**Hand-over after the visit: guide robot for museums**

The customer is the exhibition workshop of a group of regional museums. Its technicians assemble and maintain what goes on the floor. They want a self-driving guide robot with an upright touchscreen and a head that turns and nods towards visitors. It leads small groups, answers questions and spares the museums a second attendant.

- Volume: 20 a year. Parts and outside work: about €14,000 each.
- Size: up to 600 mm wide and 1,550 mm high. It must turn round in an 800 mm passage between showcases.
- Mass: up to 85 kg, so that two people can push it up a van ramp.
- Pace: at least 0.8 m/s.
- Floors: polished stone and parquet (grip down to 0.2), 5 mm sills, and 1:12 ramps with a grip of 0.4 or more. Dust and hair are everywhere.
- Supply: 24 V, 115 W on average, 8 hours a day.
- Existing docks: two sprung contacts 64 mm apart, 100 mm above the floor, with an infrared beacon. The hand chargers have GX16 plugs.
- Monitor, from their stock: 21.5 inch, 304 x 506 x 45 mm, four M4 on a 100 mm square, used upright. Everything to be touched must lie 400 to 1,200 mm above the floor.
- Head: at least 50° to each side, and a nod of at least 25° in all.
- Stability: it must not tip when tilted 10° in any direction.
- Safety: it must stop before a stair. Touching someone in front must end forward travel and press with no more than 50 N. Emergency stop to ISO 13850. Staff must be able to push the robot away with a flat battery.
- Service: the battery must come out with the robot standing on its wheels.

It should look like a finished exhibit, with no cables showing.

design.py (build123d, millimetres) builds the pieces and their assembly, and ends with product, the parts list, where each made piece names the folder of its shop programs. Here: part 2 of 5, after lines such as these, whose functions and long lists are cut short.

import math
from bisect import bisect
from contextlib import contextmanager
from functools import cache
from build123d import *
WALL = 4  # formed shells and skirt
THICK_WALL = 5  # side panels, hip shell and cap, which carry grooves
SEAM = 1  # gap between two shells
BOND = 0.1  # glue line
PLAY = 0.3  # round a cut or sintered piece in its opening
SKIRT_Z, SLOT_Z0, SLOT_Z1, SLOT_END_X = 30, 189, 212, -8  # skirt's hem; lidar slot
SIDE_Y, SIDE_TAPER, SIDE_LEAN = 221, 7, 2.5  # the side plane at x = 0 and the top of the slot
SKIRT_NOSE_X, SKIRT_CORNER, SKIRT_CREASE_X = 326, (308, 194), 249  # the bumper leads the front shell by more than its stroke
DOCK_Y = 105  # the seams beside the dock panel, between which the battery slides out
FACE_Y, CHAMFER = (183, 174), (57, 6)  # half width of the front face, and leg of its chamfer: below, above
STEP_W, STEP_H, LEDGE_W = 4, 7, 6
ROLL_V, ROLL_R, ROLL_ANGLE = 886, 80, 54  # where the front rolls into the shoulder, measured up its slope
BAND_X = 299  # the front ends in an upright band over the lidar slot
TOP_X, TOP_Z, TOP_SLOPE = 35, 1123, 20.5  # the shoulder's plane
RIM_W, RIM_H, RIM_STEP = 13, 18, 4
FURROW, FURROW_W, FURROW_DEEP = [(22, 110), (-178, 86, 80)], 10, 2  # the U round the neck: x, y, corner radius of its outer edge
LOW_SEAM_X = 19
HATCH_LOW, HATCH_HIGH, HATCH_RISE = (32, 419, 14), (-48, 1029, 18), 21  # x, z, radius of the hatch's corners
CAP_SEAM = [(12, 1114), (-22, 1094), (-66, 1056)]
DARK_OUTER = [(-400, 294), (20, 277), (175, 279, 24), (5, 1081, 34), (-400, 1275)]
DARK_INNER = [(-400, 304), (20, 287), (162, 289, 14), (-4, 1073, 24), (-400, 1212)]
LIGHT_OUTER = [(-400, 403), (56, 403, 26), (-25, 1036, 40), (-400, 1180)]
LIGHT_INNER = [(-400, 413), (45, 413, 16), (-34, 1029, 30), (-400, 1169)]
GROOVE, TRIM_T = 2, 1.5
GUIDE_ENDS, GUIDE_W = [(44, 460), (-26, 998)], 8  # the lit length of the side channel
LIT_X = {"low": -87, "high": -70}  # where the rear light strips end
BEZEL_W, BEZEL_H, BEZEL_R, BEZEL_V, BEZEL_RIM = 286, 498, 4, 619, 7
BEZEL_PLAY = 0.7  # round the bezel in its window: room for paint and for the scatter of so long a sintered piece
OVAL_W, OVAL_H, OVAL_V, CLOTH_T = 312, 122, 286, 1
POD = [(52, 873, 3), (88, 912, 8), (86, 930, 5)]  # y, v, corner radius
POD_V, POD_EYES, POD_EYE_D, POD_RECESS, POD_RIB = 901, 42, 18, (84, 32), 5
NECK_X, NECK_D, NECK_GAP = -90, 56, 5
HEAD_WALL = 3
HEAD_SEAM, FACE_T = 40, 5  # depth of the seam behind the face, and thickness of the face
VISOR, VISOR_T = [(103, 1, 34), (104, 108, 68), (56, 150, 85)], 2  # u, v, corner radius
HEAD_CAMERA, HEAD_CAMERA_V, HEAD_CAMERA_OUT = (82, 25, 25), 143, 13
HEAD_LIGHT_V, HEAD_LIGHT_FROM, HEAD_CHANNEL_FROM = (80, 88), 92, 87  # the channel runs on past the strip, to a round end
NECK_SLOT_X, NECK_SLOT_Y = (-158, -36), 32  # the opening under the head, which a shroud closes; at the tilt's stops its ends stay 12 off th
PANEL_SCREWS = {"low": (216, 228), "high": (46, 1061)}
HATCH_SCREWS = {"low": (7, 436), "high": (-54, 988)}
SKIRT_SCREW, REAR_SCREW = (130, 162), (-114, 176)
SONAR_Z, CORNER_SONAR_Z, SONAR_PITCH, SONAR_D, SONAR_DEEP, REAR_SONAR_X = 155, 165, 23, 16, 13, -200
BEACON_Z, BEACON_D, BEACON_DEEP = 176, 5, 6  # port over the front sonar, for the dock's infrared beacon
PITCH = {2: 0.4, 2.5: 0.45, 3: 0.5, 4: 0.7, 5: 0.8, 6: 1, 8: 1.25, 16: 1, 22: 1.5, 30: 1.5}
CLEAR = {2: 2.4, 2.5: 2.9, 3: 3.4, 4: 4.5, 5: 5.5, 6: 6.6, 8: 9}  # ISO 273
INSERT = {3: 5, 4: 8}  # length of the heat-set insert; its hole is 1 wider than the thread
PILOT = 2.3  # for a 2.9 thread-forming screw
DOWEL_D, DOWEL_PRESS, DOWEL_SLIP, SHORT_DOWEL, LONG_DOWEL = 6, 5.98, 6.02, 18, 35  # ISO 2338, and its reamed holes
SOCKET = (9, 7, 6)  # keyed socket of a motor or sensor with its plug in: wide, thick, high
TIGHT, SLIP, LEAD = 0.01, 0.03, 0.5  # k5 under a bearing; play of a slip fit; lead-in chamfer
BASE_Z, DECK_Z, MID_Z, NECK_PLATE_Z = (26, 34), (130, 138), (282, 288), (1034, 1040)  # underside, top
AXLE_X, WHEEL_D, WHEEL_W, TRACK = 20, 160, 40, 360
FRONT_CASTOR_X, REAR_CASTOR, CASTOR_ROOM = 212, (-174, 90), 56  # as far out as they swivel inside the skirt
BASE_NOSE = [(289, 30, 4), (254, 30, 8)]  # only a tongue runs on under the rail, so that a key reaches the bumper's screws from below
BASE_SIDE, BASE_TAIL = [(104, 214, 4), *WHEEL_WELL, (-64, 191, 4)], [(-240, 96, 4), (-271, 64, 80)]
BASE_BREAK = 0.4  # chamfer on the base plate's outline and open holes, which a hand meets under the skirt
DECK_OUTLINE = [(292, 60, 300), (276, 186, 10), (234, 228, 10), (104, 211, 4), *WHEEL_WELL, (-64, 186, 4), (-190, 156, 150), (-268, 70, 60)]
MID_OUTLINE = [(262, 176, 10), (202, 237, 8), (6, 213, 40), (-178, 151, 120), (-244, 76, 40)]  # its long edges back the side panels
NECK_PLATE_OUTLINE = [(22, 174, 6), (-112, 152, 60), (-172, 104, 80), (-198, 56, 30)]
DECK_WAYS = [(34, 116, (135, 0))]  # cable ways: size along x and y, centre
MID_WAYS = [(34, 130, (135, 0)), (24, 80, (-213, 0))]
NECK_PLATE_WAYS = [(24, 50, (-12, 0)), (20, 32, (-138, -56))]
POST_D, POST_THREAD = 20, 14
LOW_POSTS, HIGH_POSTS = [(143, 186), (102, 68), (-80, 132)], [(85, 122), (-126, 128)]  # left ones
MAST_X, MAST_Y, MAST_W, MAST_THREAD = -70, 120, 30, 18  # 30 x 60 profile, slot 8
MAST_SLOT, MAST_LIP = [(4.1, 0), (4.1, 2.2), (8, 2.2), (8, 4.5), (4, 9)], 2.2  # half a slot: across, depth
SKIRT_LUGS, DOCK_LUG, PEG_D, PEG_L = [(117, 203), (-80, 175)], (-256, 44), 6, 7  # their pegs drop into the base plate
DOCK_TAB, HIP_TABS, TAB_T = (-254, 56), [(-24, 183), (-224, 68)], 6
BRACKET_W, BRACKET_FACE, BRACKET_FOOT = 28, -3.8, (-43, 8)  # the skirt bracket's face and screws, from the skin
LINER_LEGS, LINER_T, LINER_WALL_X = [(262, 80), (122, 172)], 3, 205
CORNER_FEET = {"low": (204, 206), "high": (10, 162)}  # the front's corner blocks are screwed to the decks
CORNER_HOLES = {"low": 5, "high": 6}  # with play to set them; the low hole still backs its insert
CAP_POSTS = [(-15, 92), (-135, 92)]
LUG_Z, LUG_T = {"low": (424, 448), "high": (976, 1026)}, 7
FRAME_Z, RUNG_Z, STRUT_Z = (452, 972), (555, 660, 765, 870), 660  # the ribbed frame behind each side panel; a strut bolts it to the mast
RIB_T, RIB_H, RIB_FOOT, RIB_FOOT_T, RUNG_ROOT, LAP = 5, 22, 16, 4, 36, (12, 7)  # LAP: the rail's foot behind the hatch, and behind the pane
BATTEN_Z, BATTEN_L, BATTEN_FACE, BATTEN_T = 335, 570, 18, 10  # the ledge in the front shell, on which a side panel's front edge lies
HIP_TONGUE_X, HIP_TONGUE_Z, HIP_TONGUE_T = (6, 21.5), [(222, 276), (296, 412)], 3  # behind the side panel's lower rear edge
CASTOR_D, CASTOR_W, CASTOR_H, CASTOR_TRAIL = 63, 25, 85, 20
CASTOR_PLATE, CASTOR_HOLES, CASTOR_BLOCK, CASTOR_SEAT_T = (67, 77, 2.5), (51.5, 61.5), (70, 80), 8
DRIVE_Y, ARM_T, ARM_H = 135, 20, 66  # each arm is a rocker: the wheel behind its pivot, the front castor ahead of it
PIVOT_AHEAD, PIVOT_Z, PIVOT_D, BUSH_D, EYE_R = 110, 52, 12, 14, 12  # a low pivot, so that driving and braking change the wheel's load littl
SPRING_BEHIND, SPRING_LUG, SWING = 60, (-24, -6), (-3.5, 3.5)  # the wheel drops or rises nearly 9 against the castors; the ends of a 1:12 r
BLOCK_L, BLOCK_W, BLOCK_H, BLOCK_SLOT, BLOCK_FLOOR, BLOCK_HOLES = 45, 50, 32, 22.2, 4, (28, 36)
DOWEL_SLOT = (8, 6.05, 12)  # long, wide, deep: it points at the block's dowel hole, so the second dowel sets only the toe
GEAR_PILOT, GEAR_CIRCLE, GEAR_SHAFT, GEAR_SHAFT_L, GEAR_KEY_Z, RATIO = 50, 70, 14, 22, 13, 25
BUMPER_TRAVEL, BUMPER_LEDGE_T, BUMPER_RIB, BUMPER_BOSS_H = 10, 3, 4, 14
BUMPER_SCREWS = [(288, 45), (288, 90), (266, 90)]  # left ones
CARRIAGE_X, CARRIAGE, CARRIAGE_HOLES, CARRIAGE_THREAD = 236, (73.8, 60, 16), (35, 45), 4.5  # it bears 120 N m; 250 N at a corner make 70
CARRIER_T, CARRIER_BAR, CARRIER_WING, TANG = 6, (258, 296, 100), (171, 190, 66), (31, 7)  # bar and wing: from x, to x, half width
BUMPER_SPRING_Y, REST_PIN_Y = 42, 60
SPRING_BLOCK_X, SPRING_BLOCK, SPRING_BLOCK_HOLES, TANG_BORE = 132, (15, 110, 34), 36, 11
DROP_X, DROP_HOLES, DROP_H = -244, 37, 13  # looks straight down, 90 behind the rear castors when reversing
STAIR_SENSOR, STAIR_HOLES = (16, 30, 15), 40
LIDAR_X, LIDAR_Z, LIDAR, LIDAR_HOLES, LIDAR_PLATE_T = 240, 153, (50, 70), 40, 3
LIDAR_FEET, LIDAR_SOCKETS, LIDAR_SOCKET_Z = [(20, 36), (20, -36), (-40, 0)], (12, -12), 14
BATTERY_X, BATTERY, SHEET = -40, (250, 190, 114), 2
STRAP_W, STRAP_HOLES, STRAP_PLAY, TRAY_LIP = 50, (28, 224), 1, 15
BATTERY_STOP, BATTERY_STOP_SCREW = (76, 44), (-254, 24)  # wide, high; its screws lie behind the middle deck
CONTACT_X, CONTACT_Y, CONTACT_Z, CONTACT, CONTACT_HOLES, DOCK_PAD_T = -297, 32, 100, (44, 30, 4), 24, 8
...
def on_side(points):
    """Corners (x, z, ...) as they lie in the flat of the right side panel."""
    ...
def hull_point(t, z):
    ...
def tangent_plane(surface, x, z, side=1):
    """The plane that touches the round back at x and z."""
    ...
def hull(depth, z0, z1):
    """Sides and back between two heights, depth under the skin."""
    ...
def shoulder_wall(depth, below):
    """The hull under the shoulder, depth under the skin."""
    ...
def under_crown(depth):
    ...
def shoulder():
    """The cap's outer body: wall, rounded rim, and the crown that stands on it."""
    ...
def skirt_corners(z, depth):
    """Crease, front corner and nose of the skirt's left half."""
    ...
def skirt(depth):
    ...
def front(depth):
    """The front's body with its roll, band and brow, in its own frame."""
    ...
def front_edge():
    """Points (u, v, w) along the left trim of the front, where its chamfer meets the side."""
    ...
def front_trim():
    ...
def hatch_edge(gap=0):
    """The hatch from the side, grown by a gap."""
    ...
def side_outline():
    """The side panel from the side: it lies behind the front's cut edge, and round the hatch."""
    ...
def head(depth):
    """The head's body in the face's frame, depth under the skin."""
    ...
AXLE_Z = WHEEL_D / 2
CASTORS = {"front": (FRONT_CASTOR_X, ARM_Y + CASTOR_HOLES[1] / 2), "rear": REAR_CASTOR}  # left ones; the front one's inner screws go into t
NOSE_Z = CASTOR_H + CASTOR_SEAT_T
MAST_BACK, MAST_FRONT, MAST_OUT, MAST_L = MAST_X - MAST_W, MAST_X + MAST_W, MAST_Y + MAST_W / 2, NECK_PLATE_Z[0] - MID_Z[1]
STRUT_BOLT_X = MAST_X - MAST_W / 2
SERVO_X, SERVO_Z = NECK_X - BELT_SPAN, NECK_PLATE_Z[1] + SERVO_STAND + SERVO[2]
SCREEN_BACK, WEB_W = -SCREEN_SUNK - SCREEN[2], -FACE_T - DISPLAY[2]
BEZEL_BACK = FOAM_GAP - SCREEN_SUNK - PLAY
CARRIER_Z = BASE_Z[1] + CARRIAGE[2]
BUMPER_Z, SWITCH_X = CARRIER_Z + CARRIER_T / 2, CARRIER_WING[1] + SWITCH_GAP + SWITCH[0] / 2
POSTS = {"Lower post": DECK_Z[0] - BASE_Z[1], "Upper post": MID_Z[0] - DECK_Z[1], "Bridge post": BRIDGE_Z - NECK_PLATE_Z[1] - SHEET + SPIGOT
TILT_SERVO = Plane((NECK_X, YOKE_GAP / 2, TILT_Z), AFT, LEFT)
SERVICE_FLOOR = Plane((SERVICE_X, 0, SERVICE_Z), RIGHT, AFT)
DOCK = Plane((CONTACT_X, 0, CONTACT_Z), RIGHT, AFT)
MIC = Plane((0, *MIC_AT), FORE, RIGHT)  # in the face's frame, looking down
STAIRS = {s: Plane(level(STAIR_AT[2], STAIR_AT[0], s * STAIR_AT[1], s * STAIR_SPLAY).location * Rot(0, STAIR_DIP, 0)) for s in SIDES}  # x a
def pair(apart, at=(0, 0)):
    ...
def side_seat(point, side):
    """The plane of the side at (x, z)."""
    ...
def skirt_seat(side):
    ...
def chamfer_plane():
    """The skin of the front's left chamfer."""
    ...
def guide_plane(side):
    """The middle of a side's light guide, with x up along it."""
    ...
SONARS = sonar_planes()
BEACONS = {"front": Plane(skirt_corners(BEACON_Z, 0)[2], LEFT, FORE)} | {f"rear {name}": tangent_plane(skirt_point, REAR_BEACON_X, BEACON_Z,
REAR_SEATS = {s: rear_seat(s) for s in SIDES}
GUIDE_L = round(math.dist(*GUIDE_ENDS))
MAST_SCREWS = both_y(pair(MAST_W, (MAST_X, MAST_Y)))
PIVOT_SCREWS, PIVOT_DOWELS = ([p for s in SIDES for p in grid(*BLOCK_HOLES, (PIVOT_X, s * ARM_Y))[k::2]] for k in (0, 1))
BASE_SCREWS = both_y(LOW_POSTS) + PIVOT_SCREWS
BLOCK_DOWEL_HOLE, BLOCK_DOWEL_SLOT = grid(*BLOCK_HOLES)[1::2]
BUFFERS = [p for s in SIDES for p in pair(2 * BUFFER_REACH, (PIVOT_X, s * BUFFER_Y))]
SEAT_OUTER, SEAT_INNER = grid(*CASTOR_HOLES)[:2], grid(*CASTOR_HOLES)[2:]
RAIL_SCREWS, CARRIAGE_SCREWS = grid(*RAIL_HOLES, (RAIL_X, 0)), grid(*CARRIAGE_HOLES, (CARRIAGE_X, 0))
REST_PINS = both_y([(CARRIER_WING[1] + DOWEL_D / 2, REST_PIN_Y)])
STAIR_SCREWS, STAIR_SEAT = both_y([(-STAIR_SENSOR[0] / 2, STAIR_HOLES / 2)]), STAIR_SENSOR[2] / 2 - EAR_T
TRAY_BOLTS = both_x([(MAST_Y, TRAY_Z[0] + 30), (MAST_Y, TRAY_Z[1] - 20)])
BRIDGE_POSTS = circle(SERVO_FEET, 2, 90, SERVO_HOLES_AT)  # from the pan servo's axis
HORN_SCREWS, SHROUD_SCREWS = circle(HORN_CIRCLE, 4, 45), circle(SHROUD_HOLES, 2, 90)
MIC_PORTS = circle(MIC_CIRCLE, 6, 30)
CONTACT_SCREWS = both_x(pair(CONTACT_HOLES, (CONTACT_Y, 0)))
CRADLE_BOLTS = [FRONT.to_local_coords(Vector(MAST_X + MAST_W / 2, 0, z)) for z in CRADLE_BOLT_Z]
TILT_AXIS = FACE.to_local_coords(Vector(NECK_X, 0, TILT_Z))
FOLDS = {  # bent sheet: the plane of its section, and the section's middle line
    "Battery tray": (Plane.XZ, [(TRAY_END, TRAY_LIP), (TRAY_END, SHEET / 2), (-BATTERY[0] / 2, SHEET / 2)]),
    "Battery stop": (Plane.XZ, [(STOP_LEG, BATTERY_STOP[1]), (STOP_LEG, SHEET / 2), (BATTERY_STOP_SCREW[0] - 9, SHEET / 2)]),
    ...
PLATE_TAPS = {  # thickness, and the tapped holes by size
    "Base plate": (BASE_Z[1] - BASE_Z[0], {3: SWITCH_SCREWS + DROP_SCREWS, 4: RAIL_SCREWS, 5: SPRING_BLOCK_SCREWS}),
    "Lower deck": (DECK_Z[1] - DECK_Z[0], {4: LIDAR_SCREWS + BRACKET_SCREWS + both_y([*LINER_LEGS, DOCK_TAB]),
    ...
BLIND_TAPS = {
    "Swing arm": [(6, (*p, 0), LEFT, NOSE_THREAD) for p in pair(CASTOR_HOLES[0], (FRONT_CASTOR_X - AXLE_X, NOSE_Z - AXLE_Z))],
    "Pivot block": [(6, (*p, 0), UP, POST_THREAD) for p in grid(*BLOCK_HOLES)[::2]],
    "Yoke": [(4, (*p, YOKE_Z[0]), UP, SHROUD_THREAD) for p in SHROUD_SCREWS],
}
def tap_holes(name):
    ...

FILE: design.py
def blind_thread(size, at, way, depth):
    """A thread with its tap drill, which goes three pitches deeper."""
    rod(at, way, size, depth, CUT)
    rod(at, way, round(size - PITCH[size] + 0.01, 1), depth + 3 * PITCH[size], CUT)


def blind_taps(name):
    for tap in BLIND_TAPS[name]:
        blind_thread(*tap)


def insert_holes(size, plane, points, w, way=-1):
    bores(points, size + 1, w, w + way * (INSERT[size] + 3), plane)


# ================================================================ Shells

DARK_LINE, LIGHT_LINE = DARK_OUTER + DARK_INNER[::-1], LIGHT_OUTER + LIGHT_INNER[::-1]
HIP_SPAN, HATCH_SPAN = (SLOT_Z0 - 14, HATCH_LOW[1] + 11), (HATCH_LOW[1] - 19, HATCH_HIGH[1] + 101)
LIGHT_STRIPS = {"low": [(-400, 404), (LIT_X["low"], 404), (LIT_X["low"], 412), (-400, 412)],
                "high": [(-400, 1170), (LIT_X["high"], 1044), (LIT_X["high"], 1052), (-400, 1179)]}
LIGHT_PORTS = {"low": (-88, 408), "high": (-76, 1050)}  # x, z of the holes for the strips' leads


def hip(depth):
    return hull(depth, *HIP_SPAN)


def collar(depth):
    return shoulder_wall(depth, RIM_H - depth)


def pod_outline(gap=0):
    return both_x([(u - gap, v + gap * way, r) for (u, v, r), way in zip(POD, (1, 0, -1))])


def make_front_shell():
    with BuildPart() as shell:
        add(front(0))
        add(prism(Plane.XY, front_trim(), -STEP_H - CHAMFER[0] - SEAM, 40), mode=KEEP)  # flats behind the low corners
        add(front(WALL), mode=CUT)
        with BuildSketch():
            with Locations((0, BEZEL_V)):
                RectangleRounded(BEZEL_W, BEZEL_H, BEZEL_R)
            with Locations((0, OVAL_V)):
                SlotOverall(OVAL_W, OVAL_H)
            add(outline(pod_outline()))
        extrude(amount=30, both=True, mode=CUT)
    return shell.part


def make_bezel():
    with BuildPart() as bezel:
        with BuildSketch(Plane.XY.offset(BEZEL_BACK)):
            RectangleRounded(BEZEL_W - 2 * BEZEL_PLAY, BEZEL_H - 2 * BEZEL_PLAY, BEZEL_R)
        extrude(amount=1 - BEZEL_BACK)
        with BuildSketch(Plane.XY.offset(BEZEL_BACK)):  # flange behind the shell
            RectangleRounded(*SCREEN[:2], 4)
        extrude(amount=-BEZEL_BACK - WALL - BOND)
        with BuildSketch():
            RectangleRounded(BEZEL_W - 2 * BEZEL_RIM, BEZEL_H - 2 * BEZEL_RIM, 2)
        extrude(amount=SCREEN_SUNK, both=True, mode=CUT)
        chamfer(bezel.faces().sort_by(Axis.Z)[-1].inner_wires()[0].edges(), 3)
    return bezel.part


def make_speaker_baffle():  # behind the cloth
    centres = pair(2 * SPEAKER_U)
    screws = [p for at in centres for p in grid(SPEAKER_HOLES, SPEAKER_HOLES, at)]
    with BuildPart() as baffle:
        add(prism(Plane.XY, stadium(OVAL_W - 2 * PLAY, OVAL_H - 2 * PLAY), -WALL - 1, -CLOTH_T))
        add(prism(Plane.XY, stadium(OVAL_W + 18, OVAL_H + 18), -WALL - 3, -WALL - BOND))
        for at in centres:
            add(prism(Plane.XY, [(*p, 8) for p in grid(SPEAKER, SPEAKER, at)], -BAFFLE_DEEP, -WALL))
        bores(centres, SPEAKER - 9, -BAFFLE_DEEP, -3)
        bores([p for at in centres for p in (at, *circle(45, 6, 0, at))], 19, -3, 0)
        bores(screws, PILOT, -BAFFLE_DEEP, -4)
    return baffle.part


def make_speaker_cloth():
    with BuildPart() as cloth:
        with BuildSketch():
            SlotOverall(OVAL_W - 2 * PLAY, OVAL_H - 2 * PLAY)
        extrude(amount=CLOTH_T)
    return cloth.part


def make_camera_pod():
    eyes = pair(POD_EYES, (0, POD_V))
    with BuildPart() as pod:
        add(prism(Plane.XY, pod_outline(PLAY), -POD_DEEP, 3))
        split(bisect_by=Plane((0, POD[0][1], 2), FORE, (0, sin(7), cos(7))), keep=Keep.BOTTOM)
        fillet(pod.faces().sort_by(Axis.Z)[-1].edges(), 1.8)
        with BuildSketch(Plane((0, POD_V, 2))):
            SlotOverall(POD_RECESS[0] + 8, POD_RECESS[1] + 6)
        with BuildSketch(Plane((0, POD_V, -11))):
            SlotOverall(POD_RECESS[0] - 12, POD_RECESS[1] - 6)
        loft(mode=CUT)
        add(prism(Plane.XY, grid(POD_RIB, POD_RECESS[1] + 8, (0, POD_V)), -POD_DEEP, -5))  # rib between the eyes
        roll = Solid.make_cylinder(ROLL_R - WALL - BOND, 400, Plane((-200, ROLL_V, -ROLL_R), DOWN, FORE))
        for side in SIDES:  # ears that are bonded behind the shell
            add(prism(Plane.XY, grid(30, 22, (side * POD[2][0], POD_V + 2)), -POD_DEEP, 0) & roll)
        block((-100, 100), (POD[0][1], POD[0][1] + 4), (-POD_DEEP, 2 - SCREEN_SUNK), CUT)  # passes over the screen
        bores(eyes, POD_EYE_D + 0.5, -POD_DEEP, 0)
        insert_holes(3, Plane.XY, pair(CHEST_CAMERA_HOLES, (0, POD_V)), -POD_DEEP, 1)
    return pod.part


def make_side_panel_right():
    guide = Plane(SIDE[-1].location.inverse() * guide_plane(-1).location)
    with BuildPart() as panel:
        add(prism(Plane.XY, on_side(side_outline()), -THICK_WALL, 0))
        for line in (DARK_LINE, LIGHT_LINE):
            add(prism(Plane.XY, on_side(line), -GROOVE, 0), mode=CUT)
        add(prism(guide, stadium(GUIDE_L + 2 * PLAY, GUIDE_W + 2 * PLAY), -THICK_WALL - 1, 1), mode=CUT)
        bores(on_side(PANEL_SCREWS.values()), CLEAR[4], -THICK_WALL, 0)
    return panel.part


def mirrored(part, plane=Plane.XZ):
    with BuildPart() as twin:
        add(part.mirror(plane))
    return twin.part


def make_side_panel_left():
    return mirrored(make_side_panel_right(), Plane.YZ)


def make_side_trim():
    with BuildPart() as trim:
        with BuildSketch():
            add(outline(on_side(DARK_LINE)))
            offset(amount=-PLAY)
            add(outline(on_side(side_outline())), mode=KEEP)
        extrude(amount=TRIM_T)
    return trim.part


def side_edges(z):
    """The x of the side panel's rear and front edges, beside the hatch."""
    return [a[0] + (b[0] - a[0]) * (z - a[1]) / (b[1] - a[1]) for a, b in (hatch_edge(SEAM)[1:3], side_outline()[1:3])]


def panel_room():
    """The right side panel with its glue line."""
    panel = Face(outline(on_side(side_outline())).outer_wire().offset_2d(BOND))
    return Solid.extrude(SIDE[-1] * panel, SIDE[-1].z_dir * (-THICK_WALL - BOND))


@cache
def make_side_frame_right():
    """Bonded behind the side panel, and placed by a step at its rear edge. The rail backs the hatch's edge, and the rungs bridge the light bar."""
    def rib(corners, high):
        add(prism(SIDE[-1], on_side(corners), -THICK_WALL - high, -WALL - 2 * BOND))

    def rung_ends(z):
        return side_edges(z)[0], side_edges(z)[1] - BATTEN_FACE

    (rear, nose), foot_y = rung_ends(STRUT_Z), MAST_OUT + LUG_T
    strut = [(MAST_X, foot_y), (MAST_FRONT, foot_y), (nose, side_y(nose, STRUT_Z) - THICK_WALL - RIB_H), *((x, side_y(x, STRUT_Z) - THICK_WALL - 2) for x in (nose, rear - LAP[0] / 2))]
    with BuildPart() as frame:
        for (back, ahead), wide, high in (((-LAP[0], LAP[1]), RIB_FOOT, RIB_FOOT_T), ((-RIB_T / 2, RIB_T / 2), RIB_T, RIB_H)):  # feet, then webs
            rib([(side_edges(z)[0] + x, z) for x, span in ((back, FRAME_Z), (ahead, FRAME_Z[::-1])) for z in span], high)
            for z in RUNG_Z:
                rib([(x, z + half) for x, half in both_y([(x, wide / 2) for x in rung_ends(z)])], high)
        for z in RUNG_Z:  # full width where the light bar passes
            rib(grid(RUNG_ROOT, RIB_FOOT, (side_edges(z)[0] + RUNG_ROOT / 2, z)), RIB_H)
        add(prism(Plane.XY, [(x, -y) for x, y in strut], STRUT_Z - TAB_T / 2, STRUT_Z + TAB_T / 2))
        block((MAST_BACK + 2, MAST_FRONT), (-foot_y, -MAST_OUT), (STRUT_Z - 12, STRUT_Z + 12))
        rod((STRUT_BOLT_X, -MAST_OUT, STRUT_Z), RIGHT, CLEAR[6] + 0.4, LUG_T, CUT)
        add(panel_room(), mode=CUT)
        block((-GUIDE_L / 2 - 6, GUIDE_L / 2 + 6), (-9, 9), (-THICK_WALL - 4, 0), CUT, guide_plane(-1))
    return frame.part


def make_side_frame_left():
    return mirrored(make_side_frame_right())


def make_seam_batten():  # one bevel is bonded behind the front's chamfer, and the side panel lies on the other
    bevel = chamfer_plane().z_dir.get_angle(SIDE[1].z_dir) / 2
    half = BATTEN_FACE * cos(bevel)
    with BuildPart() as batten:
        add(prism(Plane.XY, [(0, 0), *both_x([(half, -BATTEN_FACE * sin(bevel)), (half, -BATTEN_T)])], 0, BATTEN_L))
    return batten.part


def make_light_guide():
    with BuildPart() as guide:
        with BuildSketch():
            SlotOverall(GUIDE_L, GUIDE_W)
        extrude(amount=THICK_WALL)
    return guide.part


def service_window(gap=0):
    return prism(SERVICE_FLOOR, [(*p, SERVICE[2] - gap) for p in grid(SERVICE[0] - 2 * gap, SERVICE[1] - 2 * gap)], -30, 60)


def make_rear_hatch():
    with BuildPart() as hatch:
        add(hull(0, *HATCH_SPAN))
        add(across(hatch_edge()), mode=KEEP)
        add(hull(WALL, *HATCH_SPAN), mode=CUT)
        add(service_window(), mode=CUT)
        for side in SIDES:
            for point in HATCH_SCREWS.values():
                bores([(0, 0)], CLEAR[4], -2 * WALL, WALL, side_seat(point, side))
    return hatch.part


def make_service_panel():  # carries the stop button, the switches, the hand charger's socket and the air outlet
    with BuildPart() as panel:
        add(service_window(PLAY))
        add(service_window(-SERVICE_RIM) - hull(-BOND, *HATCH_SPAN))  # the rim lies on the hatch, and takes a blow on the stop button
        add(hull(-2, *HATCH_SPAN), mode=KEEP)
        split(bisect_by=SERVICE_FLOOR.offset(-SERVICE_T))
        add(service_window(WALL).split(SERVICE_FLOOR), mode=CUT)
        bores([(0, STOP_V), RELEASE_AT], PANEL_HOLE, -SERVICE_T, 0, SERVICE_FLOOR)
        add(prism(SERVICE_FLOOR, grid(*PANEL_NOTCH, (RELEASE_AT[0], RELEASE_AT[1] + PANEL_NOTCH[1] / 2)), -SERVICE_T, 0), mode=CUT)
        bores([*BUTTONS.values(), CHARGER_AT], 16.3, -SERVICE_T, 0, SERVICE_FLOOR)
        for v in range(-62, -30, 8):
            add(prism(SERVICE_FLOOR, stadium(80, 4, (0, v)), -SERVICE_T, 0), mode=CUT)
    return panel.part


def hip_outline():  # parted from the skirt at the height of the slot, to fit the sintering chamber
    end, top = LOW_SEAM_X - SEAM, HATCH_LOW[1] - SEAM
    return [(end, SLOT_Z1), (SLOT_END_X, SLOT_Z1), (SLOT_END_X, SLOT_Z0 + SEAM), (-400, SLOT_Z0 + SEAM), (-400, top), (end - 4, top)]


def make_hip_shell():
    deck = MID_Z[1]
    with BuildPart() as room:  # what stays hollow
        add(hip(THICK_WALL))
        for side in SIDES:
            for (x, y), turn in zip(HIP_TABS, (90, 180)):  # tabs that lie on the middle deck
                block((-9, 100), (-11, 11), (0, TAB_T), CUT, level(deck, x, side * y, side * turn), 4)
    with BuildPart() as shell:
        add(hip(0))
        add(across(hip_outline()), mode=KEEP)
        add(room.part, mode=CUT)
        for line in (DARK_LINE, LIGHT_LINE):
            add(across(line) - hip(GROOVE), mode=CUT)
        for side in SIDES:
            bores([(0, 0)], 7, -10, 1, tangent_plane(hull_point, *LIGHT_PORTS["low"], side))
        for span in HIP_TONGUE_Z:
            corners = on_side([(x, z) for x, way in zip(HIP_TONGUE_X, (1, -1)) for z in span[::way]])
            rebate = prism(SIDE[-1], corners, -THICK_WALL - SEAM, 0) - across(hip_outline())  # lets the shell slide off backward with the sides on
            tongue = prism(SIDE[-1], corners, -THICK_WALL - SEAM - HIP_TONGUE_T, -WALL) - rebate
            add([tongue, tongue.mirror(Plane.XZ)])
        bores(both_y(HIP_TABS), CLEAR[4], deck, deck + TAB_T)
    return shell.part


def cap_outline():
    """The cap from the side: its front lies over the cut end of the front shell."""
    lap = [spot(FRONT, 0, FRONT_END_V + SEAM / 2, ROLL_R * (cos(ROLL_ANGLE) - 1) + w) for w in (2, -24)]
    (high, *far), end_x = hatch_edge(SEAM)[2:], CAP_SEAM[-1][0] - SEAM
    seam = [(x - SEAM, z + SEAM) for x, z in CAP_SEAM]
    return [(lap[0].X + 20, 1300), *((p.X, p.Z) for p in lap), *seam, (end_x, high[1] + (high[0] - end_x) * tan(HATCH_RISE)), *far, (-400, 1300)]


def make_shoulder_cap():
    plate, ((tip, wide), (back, narrow, bend)), end = NECK_PLATE_Z[1], FURROW, 0.4 * FURROW_W
    furrow = both_y([(back + FURROW_W, narrow - FURROW_W + 1, bend - FURROW_W), (tip, wide - FURROW_W, end), (tip, wide, end), (back, narrow, bend)])
    with BuildPart() as cap:
        add(shoulder())
        add(across(cap_outline()), mode=KEEP)
        add(shoulder_wall(THICK_WALL, RIM_H - 2), mode=CUT)
        add(shoulder_wall(RIM_W + 4, -12) & under_crown(THICK_WALL), mode=CUT)
        for line in (DARK_LINE, LIGHT_LINE):
            add(across(line) - collar(GROOVE), mode=CUT)
        add(prism(Plane.XY, furrow, TOP_Z - 20, 1300) - under_crown(FURROW_DEEP), mode=CUT)
        bores([(NECK_X, 0)], NECK_D + 2 * NECK_GAP, TOP_Z, 1300)
        for x, y in both_y(CAP_POSTS):  # posts down to the neck plate
            add(Solid.make_cone(7, 11, 200, level(plate, x, y)) & under_crown(3))
        insert_holes(4, Plane.XY, both_y(CAP_POSTS), plate, 1)
        bores([(0, 0)], 6, -10, 1, tangent_plane(hull_point, *LIGHT_PORTS["high"], -1))
    return cap.part


def inlay(skin, region, limit=None):
    """What lies in a groove of the round back."""
    with BuildPart() as strip:
        add(skin(GROOVE - BOND - TRIM_T))
        add(region, mode=KEEP)
        add(skin(GROOVE - BOND), mode=CUT)
        if limit:
            add(across(limit), mode=KEEP)
    return strip.part


def dark_region():
    return Solid.extrude(Plane.XZ.offset(-400) * Face(outline(DARK_LINE).outer_wire().offset_2d(-PLAY)), (0, -800, 0))


def make_hip_trim():
    return inlay(hip, dark_region(), hip_outline())


def make_collar_trim():
    return inlay(collar, dark_region(), cap_outline())


def sonar_socket(name):
    block((-27, 27), (-14, 14), (-SONAR_DEEP, -2), on=SONARS[name], radius=4)
    bores(pair(SONAR_PITCH), SONAR_D + 0.6, -SONAR_DEEP, 5, SONARS[name])


def beacon_port(name):
    block((-9, 9), (-5, 5), (-BEACON_DEEP, -2), on=BEACONS[name], radius=2)
    bores([(0, 0)], BEACON_D + PLAY, -BEACON_DEEP, 5, BEACONS[name])


def bumper_room(gap=0):
    """What the bumper takes of the skirt: the nose and both corners."""
    narrowing = BUMPER_TRAVEL * tan(SIDE_TAPER)  # its ends slide inside the skirt's sides, from seams at the creases
    ends = [(skirt_corners(z, WALL)[0].Y - narrowing - SEAM + gap, z) for z in range(SKIRT_Z - 10, SLOT_Z0 + 12, 36)]
    return prism(Plane.YZ, both_x(ends), SKIRT_CREASE_X - 9, 400)


def skirt_wall(plan):
    add(skirt(0))
    add(prism(Plane.XY, plan, SKIRT_Z, SLOT_Z0), mode=KEEP)
    add(skirt(WALL), mode=CUT)


def skirt_lug(x, y, turn):  # stands on the base plate, with a tapered peg in it
    add(prism(level(BASE_Z[1], x, y, turn), [(-9, 10, 5), (-9, -10, 5), (70, -10), (70, 10)], 0, 14) & skirt(WALL / 2))
    add(Solid.make_cone(PEG_D / 2 - 1, PEG_D / 2, PEG_L, level(BASE_Z[1] - PEG_L, x, y)))


@cache
def make_skirt_left():
    with BuildPart() as half:
        skirt_wall([(400, DOCK_Y), (400, 400), (-400, 400), (-400, DOCK_Y)])
        add(bumper_room(SEAM), mode=CUT)
        for x, y in SKIRT_LUGS:
            skirt_lug(x, y, 90)
        sonar_socket("rear left")
        for seat in (skirt_seat(1), REAR_SEATS[1]):
            bores([(0, 0)], 9, 0, 3, seat)
            bores([(0, 0)], CLEAR[4], -2 * WALL, 0, seat)
    return half.part


def make_skirt_right():
    return mirrored(make_skirt_left())


def make_skirt_bracket():  # stands on the lower deck, and takes the skirt's rear screw
    face, screw, foot = BRACKET_FACE, REAR_SCREW[1] - DECK_Z[1], BRACKET_FOOT[0]
    with BuildPart() as bracket:
        add(prism(Plane.XZ, [(face, screw + 9), (face, screw - 9), (-20, 0), (foot - 8, 0), (foot - 8, TAB_T), (foot + 9, TAB_T, 3), (-18, screw + 9, 3)], -BRACKET_W / 2, BRACKET_W / 2))
        insert_holes(4, Plane.YZ, [(0, screw)], face)
        bores(both_y([BRACKET_FOOT]), CLEAR[4], 0, TAB_T)
    return bracket.part


def make_bumper():
    ahead, seat, rib_z = both_y([(SKIRT_CREASE_X, 300), (400, 300)]), CARRIER_Z + CARRIER_T, sum(DECK_Z) / 2
    (back, _, wide), half, clear = CARRIER_BAR, BUMPER_RIB / 2, DECK_OUTLINE[0][0] + BUMPER_TRAVEL + SEAM
    gusset = [(back, seat), (back, seat + BUMPER_BOSS_H), (clear, DECK_Z[0] - 2), (clear, DECK_Z[1]), (SKIRT_NOSE_X, BEACON_Z), (400, BEACON_Z), (400, seat)]
    with BuildPart() as inside:
        add(prism(Plane.XY, both_y([(back, wide, 4), (400, wide + 100)]), seat, seat + BUMPER_RIB))  # shelf on the carrier
        rods(both_y(BUMPER_SCREWS), 12, seat, seat + BUMPER_BOSS_H)
        add([prism(Plane.XZ, gusset, y - half, y + half) for _, y in both_y(BUMPER_SCREWS[:2])])
        # At the end of the stroke this rib bears on the lower deck's whole front edge.
        add(prism(Plane.XY, ahead, rib_z - half, rib_z + half) - prism(level(0, BUMPER_TRAVEL), both_y(DECK_OUTLINE), *DECK_Z))
        add(skirt(WALL / 2), mode=KEEP)
    with BuildPart() as bumper:
        skirt_wall(both_y([(200, 300), (400, 300)]))
        add(inside.part)
        add((prism(Plane.XY, ahead, SLOT_Z0 - BUMPER_LEDGE_T, SLOT_Z0) & skirt(WALL / 2)) - Pos(-BUMPER_TRAVEL, 0) * skirt(WALL))  # ledge over the stroke's gap
        add(bumper_room(), mode=KEEP)
        insert_holes(4, Plane.XY, both_y(BUMPER_SCREWS), seat, 1)
        for name in ("front", *SIDES.values()):
            sonar_socket(name)
        beacon_port("front")
    return bumper.part

def make_dock_panel():
    wide, high, (tab, _), deck = CONTACT_Y + CONTACT[0] / 2 + 4, CONTACT[1] / 2 + 4, DOCK_TAB, DECK_Z[1]
    with BuildPart() as panel:
        skirt_wall(both_y([(-200, DOCK_Y - SEAM), (-400, DOCK_Y - SEAM)]))
        for x, y in both_y([DOCK_LUG]):
            skirt_lug(x, y, 180)
        for _, y in both_y([DOCK_TAB]):  # tabs that are screwed onto the lower deck
            add(prism(Plane.XZ, [(tab + 9, deck), (tab + 9, deck + TAB_T), (tab - 10, deck + TAB_T), (-330, deck + 20), (-330, deck)], y - 10, y + 10) & skirt(WALL / 2))
        bores(both_y([DOCK_TAB]), CLEAR[4], deck, deck + TAB_T)
        add(prism(DOCK, grid(2 * (wide + WALL), 2 * (high + WALL)), -DOCK_PAD_T, 30) & skirt(WALL / 2))
        block((-wide, wide), (-high, high), (0, 30), CUT, DOCK, 4)
        bores(CONTACT_SCREWS, CONTACT_SLEEVE_D + PLAY, -DOCK_PAD_T, 0, DOCK)
        sonar_socket("rear")
        for name in SIDES.values():
            beacon_port(f"rear {name}")
    return panel.part


def make_slot_liner():
    crease, corner, nose = skirt_corners(SLOT_Z0, WALL + SEAM)
    end_y, floor, half = side_y(SLOT_END_X, SLOT_Z1) - THICK_WALL - 2 * SEAM, SLOT_Z0 - BUMPER_LEDGE_T - SEAM, LIDAR[0] / 2 + 3
    wall = [(SLOT_END_X, end_y), (SLOT_END_X, end_y - 6), (LINER_WALL_X + 35 - end_y + 6, end_y - 6), (LINER_WALL_X, 35)]
    edge = [(nose.X - BUMPER_TRAVEL - 1, 50, 500), (corner.X - BUMPER_TRAVEL, corner.Y), (crease.X - BUMPER_TRAVEL, crease.Y - BUMPER_TRAVEL * tan(SIDE_TAPER)),
            (SLOT_END_X, side_y(SLOT_END_X, SLOT_Z0) - WALL - SEAM)]
    face = [(wall[0][0] + 3, end_y), (wall[1][0] + 3, end_y - 3), (wall[2][0] + 1, end_y - 3), (LINER_WALL_X + 3, 36)]
    roof = (SLOT_Z1 + SEAM, SLOT_Z1 + SEAM + LINER_T)
    eaves = [(BAND_X - 2 * WALL, FACE_Y[0] - WALL), *((x, side_y(x, roof[1]) - THICK_WALL - PLAY) for x in (226, LOW_SEAM_X))]  # they back the side panels' lower edges
    with BuildPart() as liner:
        add(prism(Plane.XY, both_y(edge + wall[1:]), floor - LINER_T, floor))
        add(prism(Plane.XY, both_y(wall) + both_y(face)[::-1], floor, roof[0]))  # the wall behind the lidar's field
        add(prism(Plane.XY, both_y(eaves + wall), *roof))  # roof with the air inlet
        add([prism(Plane.XY, stadium(80, 6, at), *roof) for at in both_y([(FAN_AT[0], y) for y in range(90, 160, 10)])], mode=CUT)
        block((LIDAR_X - half, LIDAR_X + half), (-half, half), (floor - LINER_T, roof[1]), CUT, radius=3)
        rods(both_y(LINER_LEGS), 15, DECK_Z[1], floor)  # legs
        bores(both_y(LINER_LEGS), 9, DECK_Z[1] + 4, roof[1])
        bores(both_y(LINER_LEGS), CLEAR[4], DECK_Z[1], floor)
        for side in SIDES:  # lugs behind the skirt
            block((-9, floor - SKIRT_SCREW[1] - 1), (-10, 10), (-18, -WALL + 0.6), on=skirt_seat(side))
            insert_holes(4, skirt_seat(side), [(0, 0)], -WALL + 0.6)
        for plane in STAIRS.values():  # seats of the stair sensors
            rods(STAIR_SCREWS, 8, -5, STAIR_SEAT, on=plane)
            add(prism(plane, both_y([(-STAIR_SENSOR[0] - SOCKET[2], STAIR_SENSOR[1] / 2 + PLAY), (55, STAIR_SENSOR[1] / 2 + PLAY)]), -10, 20), mode=CUT)
            bores(STAIR_SCREWS, PILOT, -5, STAIR_SEAT, plane)
    return liner.part


@cache
def make_low_corner_left():  # bonded behind the front's chamfer
    (x, y), (u, v, w), top = CORNER_FEET["low"], front_edge()[0], MID_Z[0]
    lip = spot(FRONT, u - 28, v, w + 28)
    with BuildPart() as keys:  # a tongue nests in the shell's step, and a lip lies under its edge
        add(prism(FRONT, grid(32, 40, (FACE_Y[0] + 7, 46)), -30, 0))
        block((-10, -1), (-8, 8), (-4, 10), on=level(SLOT_Z1, lip.X, lip.Y, 45))
        add(FRONT.location * (prism(Plane.XY, front_trim(), w, 10) - front(WALL + BOND)), mode=CUT)
    with BuildPart() as corner:
        block((x - 9, 300), (y - 9, 300), (SLOT_Z1 + 5, top))
        add(prism(Plane.XY, [(x - 9, y - 9), (x + 48, y - 9), (x + 19, y + 20), (x - 9, y + 20)], SLOT_Z1, top - 14), mode=CUT)
        split(bisect_by=chamfer_plane().offset(-WALL - BOND), keep=Keep.BOTTOM)
        split(bisect_by=SIDE[1].offset(-THICK_WALL), keep=Keep.BOTTOM)
        add(keys.part)
        insert_holes(4, Plane.XY, [(x, y)], top)
        insert_holes(4, side_seat(PANEL_SCREWS["low"], 1), [(0, 0)], -THICK_WALL)
    return corner.part


def make_low_corner_right():
    return mirrored(make_low_corner_left())


def make_high_corner_left():  # bonded behind the front's face
    (x, y), foot, flange_u, flange_v = CORNER_FEET["high"], NECK_PLATE_Z[1], SCREEN[0] / 2 + BOND, BEZEL_V + SCREEN[1] / 2 + BOND
    edge, low, inner = FACE_Y[1] - 5, flange_v - 90, flange_u - 40
    with BuildPart() as corner:
        block((x + 18, 100), (y - 7, y + 7), (foot, foot + 28))
        block((x + 24, x + 46), (y - 7, 200), (foot, foot + 30))
        block((x - 8, x + 24), (y - 7, y + 9), (foot, foot + TAB_T))
        add(prism(Plane.XZ, [(x + 24, foot), (100, foot), (100, foot - 70)], -y - 2, -y + 2))
        split(bisect_by=FRONT.offset(-WALL - 2), keep=Keep.BOTTOM)
        split(bisect_by=SIDE[1].offset(-THICK_WALL), keep=Keep.BOTTOM)
        # The glue pad lies round the corner of the bezel's flange, which places it.
        add(prism(FRONT, [(flange_u, low), (edge, low), (edge, ROLL_V), (inner, ROLL_V), (inner, flange_v), (flange_u, flange_v)], BEZEL_BACK, -WALL - BOND))
        bores([(x, y)], CORNER_HOLES["high"], foot, foot + TAB_T)
        insert_holes(4, side_seat(PANEL_SCREWS["high"], 1), [(0, 0)], -THICK_WALL)
    return corner.part


def make_high_corner_right():
    return mirrored(make_high_corner_left())


def side_lug(which):
    """Bonded to the left side panel and bolted behind the mast; it takes a screw of the hatch."""
    (x, z), seat = HATCH_SCREWS[which], side_seat(HATCH_SCREWS[which], 1)
    plan = [(MAST_BACK - LUG_T, MAST_Y - 12), (MAST_BACK, MAST_Y - 12), (MAST_BACK, MAST_OUT + PLAY), (MAST_BACK + 24, MAST_OUT + PLAY),
            (x + 52, seat.origin.Y - 10), (x + 52, 260), (x - 12, 260), (x - 12, seat.origin.Y - 10), (MAST_BACK - LUG_T, MAST_OUT + 12)]
    with BuildPart() as lug:
        add(prism(Plane.XY, plan, *LUG_Z[which]))
        split(bisect_by=SIDE[1].offset(-WALL - 2 * BOND), keep=Keep.BOTTOM)
        add(panel_room().mirror(Plane.XZ), mode=CUT)  # leaves a step that nests in the panel's corner, and places the lug
        block((-GUIDE_L / 2 - 6, GUIDE_L / 2 + 6), (-9, 9), (-11, 0), CUT, guide_plane(1))  # room for the light bar
        rods([(0, 0)], 14, -10, -WALL, on=seat)
        insert_holes(4, seat, [(0, 0)], -WALL)
        rod((MAST_BACK, MAST_Y, z), AFT, CLEAR[6], LUG_T, CUT)
    return lug.part


def make_low_lug_left():
    return side_lug("low")


def make_low_lug_right():
    return mirrored(side_lug("low"))


def make_high_lug_left():
    return side_lug("high")


def make_high_lug_right():
    return mirrored(side_lug("high"))


# ================================================================ Head

def camera_outline(gap):
    return stadium(HEAD_CAMERA[0] + 2 * gap, HEAD_CAMERA[1] + 2 * gap, (0, HEAD_CAMERA_V))


def head_slab(w0, w1):
    return prism(Plane.XY, grid(400, 500), w0, w1)


def head_light_region(start, gap=0):
    low, high = HEAD_LIGHT_V
    return prism(Plane.YZ, stadium(high - low + 2 * gap, 120, ((low + high) / 2, -start - 60)), -200, 200)


def neck_slot():
    return FACE.location.inverse() * prism(Plane.XY, both_y([(x, NECK_SLOT_Y, 2) for x in NECK_SLOT_X]), 1180, YOKE_Z[0] + 4)


def make_head_front():
    camera_back = HEAD_CAMERA_OUT - HEAD_CAMERA[2]
    with BuildPart() as room:  # what stays hollow
        add(head(HEAD_WALL) & head_slab(-HEAD_SEAM - 5, -FACE_T))
        add(prism(Plane.XY, grid(HEAD_CAMERA[0] + 8, 60, (0, HEAD_CAMERA_V + 13)), camera_back - HEAD_WALL, 0), mode=CUT)
        bores(both_x(FACE_BOSSES), 10, WEB_W, 0)  # bosses for the bracket
        bores(both_x(HEAD_BOSSES), 10, -HEAD_SEAM - 2, 0)  # bosses that enter the back's tubes
    with BuildPart() as shell:
        add(head(0) & head_slab(-HEAD_SEAM, 1))
        add(room.part, mode=CUT)
        add(neck_slot(), mode=CUT)
        rods(both_x(HEAD_BOSSES), 10, -HEAD_SEAM - 2, -HEAD_SEAM)
        add(prism(Plane.XY, both_x(VISOR), -VISOR_T, 1), mode=CUT)
        add(prism(Plane.XY, grid(*DISPLAY_WINDOW, (0, DISPLAY_V)), -FACE_T - 1, 0), mode=CUT)
        add(prism(Plane.XY, camera_outline(1), camera_back, 1), mode=CUT)
        bores(pair(HEAD_CAMERA_HOLES, (0, HEAD_CAMERA_V)), CLEAR[3], camera_back - HEAD_WALL, 0)
        bores([(0, HEAD_CAMERA_V)], 14, camera_back - HEAD_WALL, 0)
        insert_holes(3, Plane.XY, both_x(FACE_BOSSES), WEB_W, 1)
        insert_holes(3, Plane.XY, both_x(HEAD_BOSSES), -HEAD_SEAM - 2, 1)
    return shell.part


def make_head_back():
    tubes, seam = both_x(HEAD_BOSSES), -HEAD_SEAM - 0.4
    upright = Plane(FACE.location.inverse() * Plane.YZ.offset(NECK_X).location)
    with BuildPart() as room:
        add(head(HEAD_WALL))
        bores(tubes, 14, -200, 0)  # screw tubes
        bores(pair(MIC_HOLES), 8, -30, 0, MIC)
        bores(MIC_PORTS, 2 * MIC_PORT, -30, -MIC_CAPSULE[1] - PLAY, MIC)
    with BuildPart() as shell:
        add(head(0) & head_slab(-200, seam))
        add(room.part, mode=CUT)
        add(head_light_region(HEAD_CHANNEL_FROM, PLAY) - head(1.5), mode=CUT)
        add(neck_slot(), mode=CUT)
        bores([(0, z) for z in YOKE_SCREW_Z], KEY_HOLE, -200, 0, upright)
        bores(tubes, HEAD_BOSS_SOCKET, -HEAD_SEAM - 2, seam)
        bores(tubes, HEAD_SCREW_HOLE, -200, seam)
        bores(tubes, 8, -200, -HEAD_SEAM - 5)
        bores(pair(MIC_HOLES), PILOT, -9, 0, MIC)
        bores(MIC_PORTS, MIC_PORT, -30, 0, MIC)  # sound ports
        bores([(30, sum(HEAD_LIGHT_V) / 2)], 5, -200, -150)  # for the light strip's lead
    return shell.part


def make_visor():
    with BuildPart() as visor:
        with BuildSketch():
            add(outline(both_x(VISOR)))
            offset(amount=-PLAY)
            add(outline(camera_outline(1)), mode=CUT)
        extrude(amount=VISOR_T)
    return visor.part


def make_head_bracket():
    axis, cheek, horn = TILT_AXIS, Plane.YZ, Plane(FACE.location.inverse() * TILT_SERVO.location)
    with BuildPart() as bracket:
        bent(*FOLDS["Head bracket"], SHEET, -WEB_V[1], -WEB_V[0])
        add(prism(cheek, [(WEB_V[0], 0), (WEB_V[0], WEB_W - 12), (axis.Y - 12, axis.Z - 16, 10), (axis.Y + 12, axis.Z - 16, 10), (WEB_V[1], WEB_W - 12), (WEB_V[1], 0)], -80, 80), mode=KEEP)
        bores(both_x(FACE_BOSSES) + grid(*DISPLAY_HOLES, (0, DISPLAY_V)), CLEAR[3], WEB_W - SHEET, WEB_W)
        add(prism(Plane.XY, stadium(50, 30, (0, DISPLAY_V)), WEB_W - SHEET, WEB_W), mode=CUT)  # for the display's plugs
        bores(HORN_SCREWS, CLEAR[2], 0, 20, horn)
        rod(axis, AFT, CLEAR[4], 80, CUT)
        with BuildSketch(horn):  # slots for the tilt stops
            with BuildLine(mode=Mode.PRIVATE):
                swing = CenterArc((0, 0), TILT_STOP_R, 90 + TILT_STOP_LEAN + TILT[0], TILT[1] - TILT[0])
            SlotArc(swing, TILT_STOP[0] + 1)
        extrude(amount=2 * CHEEK_Y, both=True, mode=CUT)
    return bracket.part


def shroud_sector(depth):
    """The shroud's body, depth under its skin: a flat floor between two arcs about the tilt axis."""
    axis, drop, arcs = Vector(0, TILT_Z), TILT_Z - SHROUD_Z - depth, []
    for radius, end in SHROUD_ARCS:
        start = math.copysign(math.degrees(math.acos(drop / (radius - depth))), end)
        arcs.append([axis + Vector(sin(a), -cos(a)) * (radius - depth) for a in (start, (start + end) / 2, end)])
    edges = [Edge.make_line(arcs[0][0], arcs[1][0]), *(Edge.make_three_point_arc(*arc) for arc in arcs), *(Edge.make_line(arc[-1], axis) for arc in arcs)]
    return Solid.extrude(Plane.XZ.offset(depth - SHROUD_W / 2) * Face(Wire(edges)), (0, 2 * depth - SHROUD_W, 0))


def make_neck_shroud():  # turns with the neck, and closes the head's opening at every tilt
    (wide, thick), foot, reach = SHROUD_EAR, YOKE_Z[0], SHROUD_ARCS[0][0] - SHROUD_T
    with BuildPart() as shroud:
        add(shroud_sector(0))
        add(shroud_sector(SHROUD_T), mode=CUT)
        add(Solid.make_cylinder(reach, 200, Plane((0, -100, TILT_Z), UP, LEFT)).split(level(foot)), mode=CUT)  # the cheeks end under the yoke
        for side in SIDES:
            add(prism(Plane.XY, both_x([(wide / 2, side * (SHROUD_W / 2 - SHROUD_T)), (wide / 2, side * (SHROUD_HOLES + wide) / 2, wide / 2)]), foot - thick, foot))
        bores(SHROUD_SCREWS, CLEAR[4], foot - thick, foot)
        bores([(0, 0)], NECK_D + 2 * PLAY, SHROUD_Z, foot)
        bores([(0, z) for z in YOKE_SCREW_Z], KEY_HOLE, -200, 0, Plane.YZ)
    return shroud.part


# ================================================================ Frame

def plate(name, corners, ways=()):
    """A flat plate with its tapped holes and cable ways."""
    thick = PLATE_TAPS[name][0]
    add(prism(Plane.XY, corners, 0, thick))
    for way in ways:
        add(prism(Plane.XY, stadium(*way), 0, thick), mode=CUT)
    tap_holes(name)
    return thick


def make_base_plate():
    ((front_x, front_y), (rear_x, rear_y)), r = CASTORS.values(), CASTOR_ROOM
    front_bay = [(BASE_NOSE[-1][0], front_y - r, 6), (front_x - r, front_y - r, r), (front_x - r, 218, 4)]
    rear_bay = [(rear_x + r, 174, 4), (rear_x + r, rear_y - r, r), (rear_x - r, rear_y - r, r), (rear_x - r, BASE_TAIL[0][1], 3)]
    with BuildPart() as base:
        thick = plate("Base plate", both_y([*BASE_NOSE, *front_bay, *BASE_SIDE, *rear_bay, *BASE_TAIL]))
        bores(both_y([*SKIRT_LUGS, DOCK_LUG]), PEG_D + 2 * PLAY, 0, thick)
        bores(PIVOT_DOWELS + REST_PINS, DOWEL_PRESS, 0, thick)
        add(prism(Plane.XY, stadium(10, 24, (DROP_X, 0)), 0, thick), mode=CUT)
        chamfer(base.faces().filter_by(Plane.XY).edges(), BASE_BREAK)
        bores(BASE_SCREWS, CLEAR[6], 0, thick)
    return base.part


def make_lower_deck():
    with BuildPart() as deck:
        thick = plate("Lower deck", both_y(DECK_OUTLINE), DECK_WAYS)
        bores(both_y(LOW_POSTS + HIGH_POSTS) + BUFFERS, CLEAR[6], 0, thick)
    return deck.part


def make_middle_deck():
    with BuildPart() as deck:
        thick = plate("Middle deck", both_y(MID_OUTLINE), MID_WAYS)
        bores(both_y(HIGH_POSTS), CLEAR[6], 0, thick)
        bores(MAST_SCREWS, CLEAR[8], 0, thick)
        bores(both_y([CORNER_FEET["low"]]), CORNER_HOLES["low"], 0, thick)
        bores(both_y([FAN_AT]), FAN[0] - 4, 0, thick)
    return deck.part


def make_neck_plate():
    with BuildPart() as deck:
        thick = plate("Neck plate", both_y(NECK_PLATE_OUTLINE), NECK_PLATE_WAYS)
        bores([(NECK_X, 0)], NECK_PILOT + 0.3, 0, thick)
        bores(MAST_SCREWS, CLEAR[8], 0, thick)
        bores(both_y(CAP_POSTS), CLEAR[4], 0, thick)
        for _, y in BRIDGE_POSTS:  # slots that tension the belt, from below through the hatch
            add(prism(Plane.XY, stadium(TENSION_SLOT, CLEAR[6], (SERVO_X, y)), 0, thick), mode=CUT)
    return deck.part


def make_electronics_tray():
    with BuildPart() as tray:
        thick = plate("Electronics tray", both_x([(MAST_OUT, z, 6) for z in TRAY_Z]))
        bores(TRAY_BOLTS, CLEAR[6], 0, thick)
    return tray.part


def make_cable_saddle():
    long, wide, high = SADDLE
    with BuildPart() as saddle:
        add(prism(Plane.XY, grid(long, wide), 0, high))
        fillet(saddle.edges().filter_by(Axis.X).group_by(Axis.Z)[-1], 2)
        add(prism(Plane.XY, grid(long, TIE[0] + 1.2), *SADDLE_TUNNEL), mode=CUT)
        bores(pair(SADDLE_HOLES), CLEAR[3], 0, high)
        bores(pair(SADDLE_HOLES), 6.5, SADDLE_FLOOR, high)
    return saddle.part


def post(length):
    with BuildPart() as bar:
        rod((0, 0, 0), UP, POST_D, length)
        chamfer(bar.edges().filter_by(GeomType.CIRCLE), LEAD)
        blind_thread(6, (0, 0, 0), UP, POST_THREAD)
        blind_thread(6, (0, 0, length), DOWN, POST_THREAD)
    return bar.part


def make_lower_post():
    return post(POSTS["Lower post"])


def make_upper_post():
    return post(POSTS["Upper post"])


def make_mast():
    half = MAST_W / 2
    with BuildPart() as mast:
        with BuildSketch():
            RectangleRounded(2 * MAST_W, MAST_W, 2)
            for x, y, turn in ((half, -half, 0), (-half, -half, 0), (half, half, 180), (-half, half, 180), (MAST_W, 0, 90), (-MAST_W, 0, 270)):
                add(level(0, x, y, turn) * outline(both_x(MAST_SLOT)), mode=CUT)
            RectangleRounded(9, MAST_W - 6, 2, mode=CUT)
            with Locations(*pair(MAST_W)):
                Circle(3.4, mode=CUT)
        extrude(amount=MAST_L)
        tap_holes("Mast")
        bores([(0, CRADLE_PIN_Z - MID_Z[1])], DOWEL_PRESS, -half, half, Plane.XZ)
    return mast.part


def make_castor_block():
    high = DECK_Z[0] - CASTOR_H
    with BuildPart() as spacer:
        add(prism(Plane.XY, grid(*CASTOR_BLOCK), 0, high))
        bores(grid(*CASTOR_HOLES), CLEAR[6], 0, high)
    return spacer.part


def make_castor_seat():
    with BuildPart() as seat:
        thick = plate("Castor seat", [(*p, 6) for p in grid(*CASTOR_BLOCK)])
        bores(SEAT_INNER, CLEAR[6], 0, thick)
    return seat.part


def make_battery_tray():
    with BuildPart() as tray:
        bent(*FOLDS["Battery tray"], SHEET, -BATTERY[1] / 2, BATTERY[1] / 2)
        block((-STRAP_W / 2, STRAP_W / 2), (-STRAP_HOLES[1] / 2 - 9, STRAP_HOLES[1] / 2 + 9), (0, SHEET), radius=3)
        bores(grid(*STRAP_HOLES), CLEAR[5], 0, SHEET)
    return tray.part


def make_battery_strap():
    with BuildPart() as strap:
        bent(*FOLDS["Battery strap"], SHEET, -STRAP_W / 2, STRAP_W / 2)
        bores(grid(*STRAP_HOLES), CLEAR[5] + 0.5, 0, SHEET)
    return strap.part


def make_battery_stop():
    with BuildPart() as stop:
        bent(*FOLDS["Battery stop"], SHEET, -BATTERY_STOP[0] / 2, BATTERY_STOP[0] / 2)
        bores(both_y([BATTERY_STOP_SCREW]), CLEAR[5], 0, SHEET)
    return stop.part


def make_screen_cradle():
    wing, tail, notch = Plane.YZ, MAST_X - 12, DOWEL_D / 2 + 0.1
    low, high = (FRONT.to_local_coords(Vector(tail, 0, z)) for z in (CRADLE_BOLT_Z[0] - 16, CRADLE_BOLT_Z[1] + 14))
    mouth = [(x, CRADLE_PIN_Z + z, *r) for x, z, *r in both_y([(tail - 1, notch + 4), (tail + 3, notch), (MAST_X + 6, notch, 3)])]
    v0, v1 = BEZEL_V - CRADLE_H / 2, BEZEL_V + CRADLE_H / 2
    with BuildPart() as cradle:
        bent(*FOLDS["Screen cradle"], SHEET, -v1, -v0)
        add(prism(wing, [(v0, 0), (v0, SCREEN_BACK - 20), (low.Y, low.Z, 10), (v1, high.Z, 10), (v1, 0)], -200, 200), mode=KEEP)
        add(FRONT.location.inverse() * across(mouth), mode=CUT)
        bores([(p.Y, p.Z) for p in CRADLE_BOLTS], CLEAR[6] + 0.4, -200, 200, wing)
        bores(grid(VESA, VESA, (0, BEZEL_V)), CLEAR[4], SCREEN_BACK - SHEET, SCREEN_BACK)
        bores([(0, BEZEL_V)], 70, SCREEN_BACK - SHEET, SCREEN_BACK)
    return cradle.part


def make_lidar_plate():
    with BuildPart() as seat:
        add(prism(Plane.XY, both_y([(28, 44, 6), (-28, 44, 6), (-50, 8, 6)]), 0, LIDAR_PLATE_T))
        bores(LIDAR_FEET, CLEAR[4], 0, LIDAR_PLATE_T)
        bores(grid(LIDAR_HOLES, LIDAR_HOLES), CLEAR[3], 0, LIDAR_PLATE_T)
    return seat.part


def make_bumper_carrier():
    (back, nose, wide), (tail, shoulder_x, span), waist = CARRIER_BAR, CARRIER_WING, CARRIAGE[1] / 2
    outer, inner, tip = BUMPER_SPRING_Y + TANG[1] / 2, BUMPER_SPRING_Y - TANG[1] / 2, tail - TANG[0]
    with BuildPart() as carrier:
        add(prism(Plane.XY, both_y([(nose, wide, 4), (back, wide, 4), (back, waist, 6), (shoulder_x, waist, 2), (shoulder_x, span, 2), (tail, span, 2),
                                    (tail, outer), (tip, outer, 2), (tip, inner, 2), (tail, inner)]), 0, CARRIER_T))
        bores(CARRIAGE_SCREWS + both_y(BUMPER_SCREWS), CLEAR[4], 0, CARRIER_T)
    return carrier.part


def make_spring_block():
    thick, wide, high = SPRING_BLOCK
    with BuildPart() as seat:
        block((0, thick), (-wide / 2, wide / 2), (0, high))
        bores(pair(2 * BUMPER_SPRING_Y, (0, BUMPER_Z - BASE_Z[1])), TANG_BORE, 0, thick, Plane.YZ)  # the tangs pass freely
        bores(circle(SPRING_BLOCK_HOLES, 2, 90, (thick / 2, 0)), CLEAR[5], 0, high)
    return seat.part


def make_charge_contact():
    with BuildPart() as contact:
        with BuildSketch():
            RectangleRounded(*CONTACT[:2], 3)
        extrude(amount=CONTACT[2])
        with Locations(*((*p, CONTACT[2]) for p in pair(CONTACT_HOLES))):
            CounterSinkHole(CLEAR[4] / 2, CONTACT_SINK / 2, counter_sink_angle=90)
    return contact.part


# ================================================================ Wheel drive

def ring(outer, inner, high, lead=0.3):
    with BuildPart() as tube:
        rod((0, 0, 0), UP, outer, high)
        rod((0, 0, 0), UP, inner, high, CUT)
        if lead:
            chamfer(tube.edges().filter_by(GeomType.CIRCLE), lead)
    return tube.part


def make_swing_arm():
    half, tail, breast, eye = ARM_H / 2, -SPRING_BEHIND - 14, PIVOT_AHEAD + EYE_R, PIVOT_Z - AXLE_Z
    nose, seat = FRONT_CASTOR_X - AXLE_X + CASTOR_BLOCK[0] / 2, NOSE_Z - AXLE_Z
    corners = [(breast, seat, 9), (nose, seat, 1), (nose, half, 1), (-half - 2, half, 8), (-half - 2, SPRING_LUG[1], 9), (tail, SPRING_LUG[1], 1),
               (tail, SPRING_LUG[0], 1), (-44, SPRING_LUG[0], 9), (-half, -half, 8), (breast, eye - EYE_R, EYE_R)]
    with BuildPart() as arm:
        add(prism(Plane.XY, corners, -ARM_T / 2, ARM_T / 2))
        bores([(0, 0)], GEAR_PILOT, -ARM_T, ARM_T)
        bores([(PIVOT_AHEAD, eye)], BUSH_D, -ARM_T, ARM_T)
        chamfer([e for e in arm.edges().filter_by(GeomType.CIRCLE) if e.is_closed], LEAD)
        bores(circle(GEAR_CIRCLE, 4, 45), CLEAR[5], -ARM_T, ARM_T)
        tap_holes("Swing arm")
        blind_taps("Swing arm")
    return arm.part


def make_pivot_block():
    with BuildPart() as fork:
        add(prism(Plane.XY, grid(BLOCK_L, BLOCK_W), 0, BLOCK_H))
        bores([(0, PIVOT_Z - BASE_Z[1])], PIVOT_D, -BLOCK_W, BLOCK_W, Plane.XZ)
        chamfer(fork.edges().filter_by(GeomType.CIRCLE), LEAD)
        add(prism(Plane.XY, grid(BLOCK_L, BLOCK_SLOT), BLOCK_FLOOR, BLOCK_H), mode=CUT)
        chamfer(fork.edges().filter_by(Axis.X).group_by(Axis.Z)[-1].sort_by(Axis.Y)[1:3], LEAD)
        blind_taps("Pivot block")
        bores([BLOCK_DOWEL_HOLE], DOWEL_SLIP, 0, BLOCK_H)
        with BuildSketch(Plane(BLOCK_DOWEL_SLOT, Vector(BLOCK_DOWEL_HOLE) - BLOCK_DOWEL_SLOT, UP)):
            SlotOverall(*DOWEL_SLOT[:2])
        extrude(amount=DOWEL_SLOT[2], mode=CUT)
        mouths = fork.faces().sort_by(Axis.Z)[0].inner_wires()
        chamfer([edge for place in (BLOCK_DOWEL_HOLE, BLOCK_DOWEL_SLOT) for edge in mouths.sort_by_distance((*place, 0))[0].edges()], LEAD)
    return fork.part


def make_pivot_pin():
    r, groove, end = (PIVOT_D - SLIP) / 2, BLOCK_W + 0.2, BLOCK_W + 4
    with BuildPart() as pin:  # groove for a DIN 6799 9 clip
        turned([(0, -3), (8 - LEAD, -3), (8, LEAD - 3), (8, 0), (r, 0), (r, groove), (4.5, groove), (4.5, groove + 1.15), (r, groove + 1.15), (r, end - LEAD), (r - LEAD, end), (0, end)])
    return pin.part
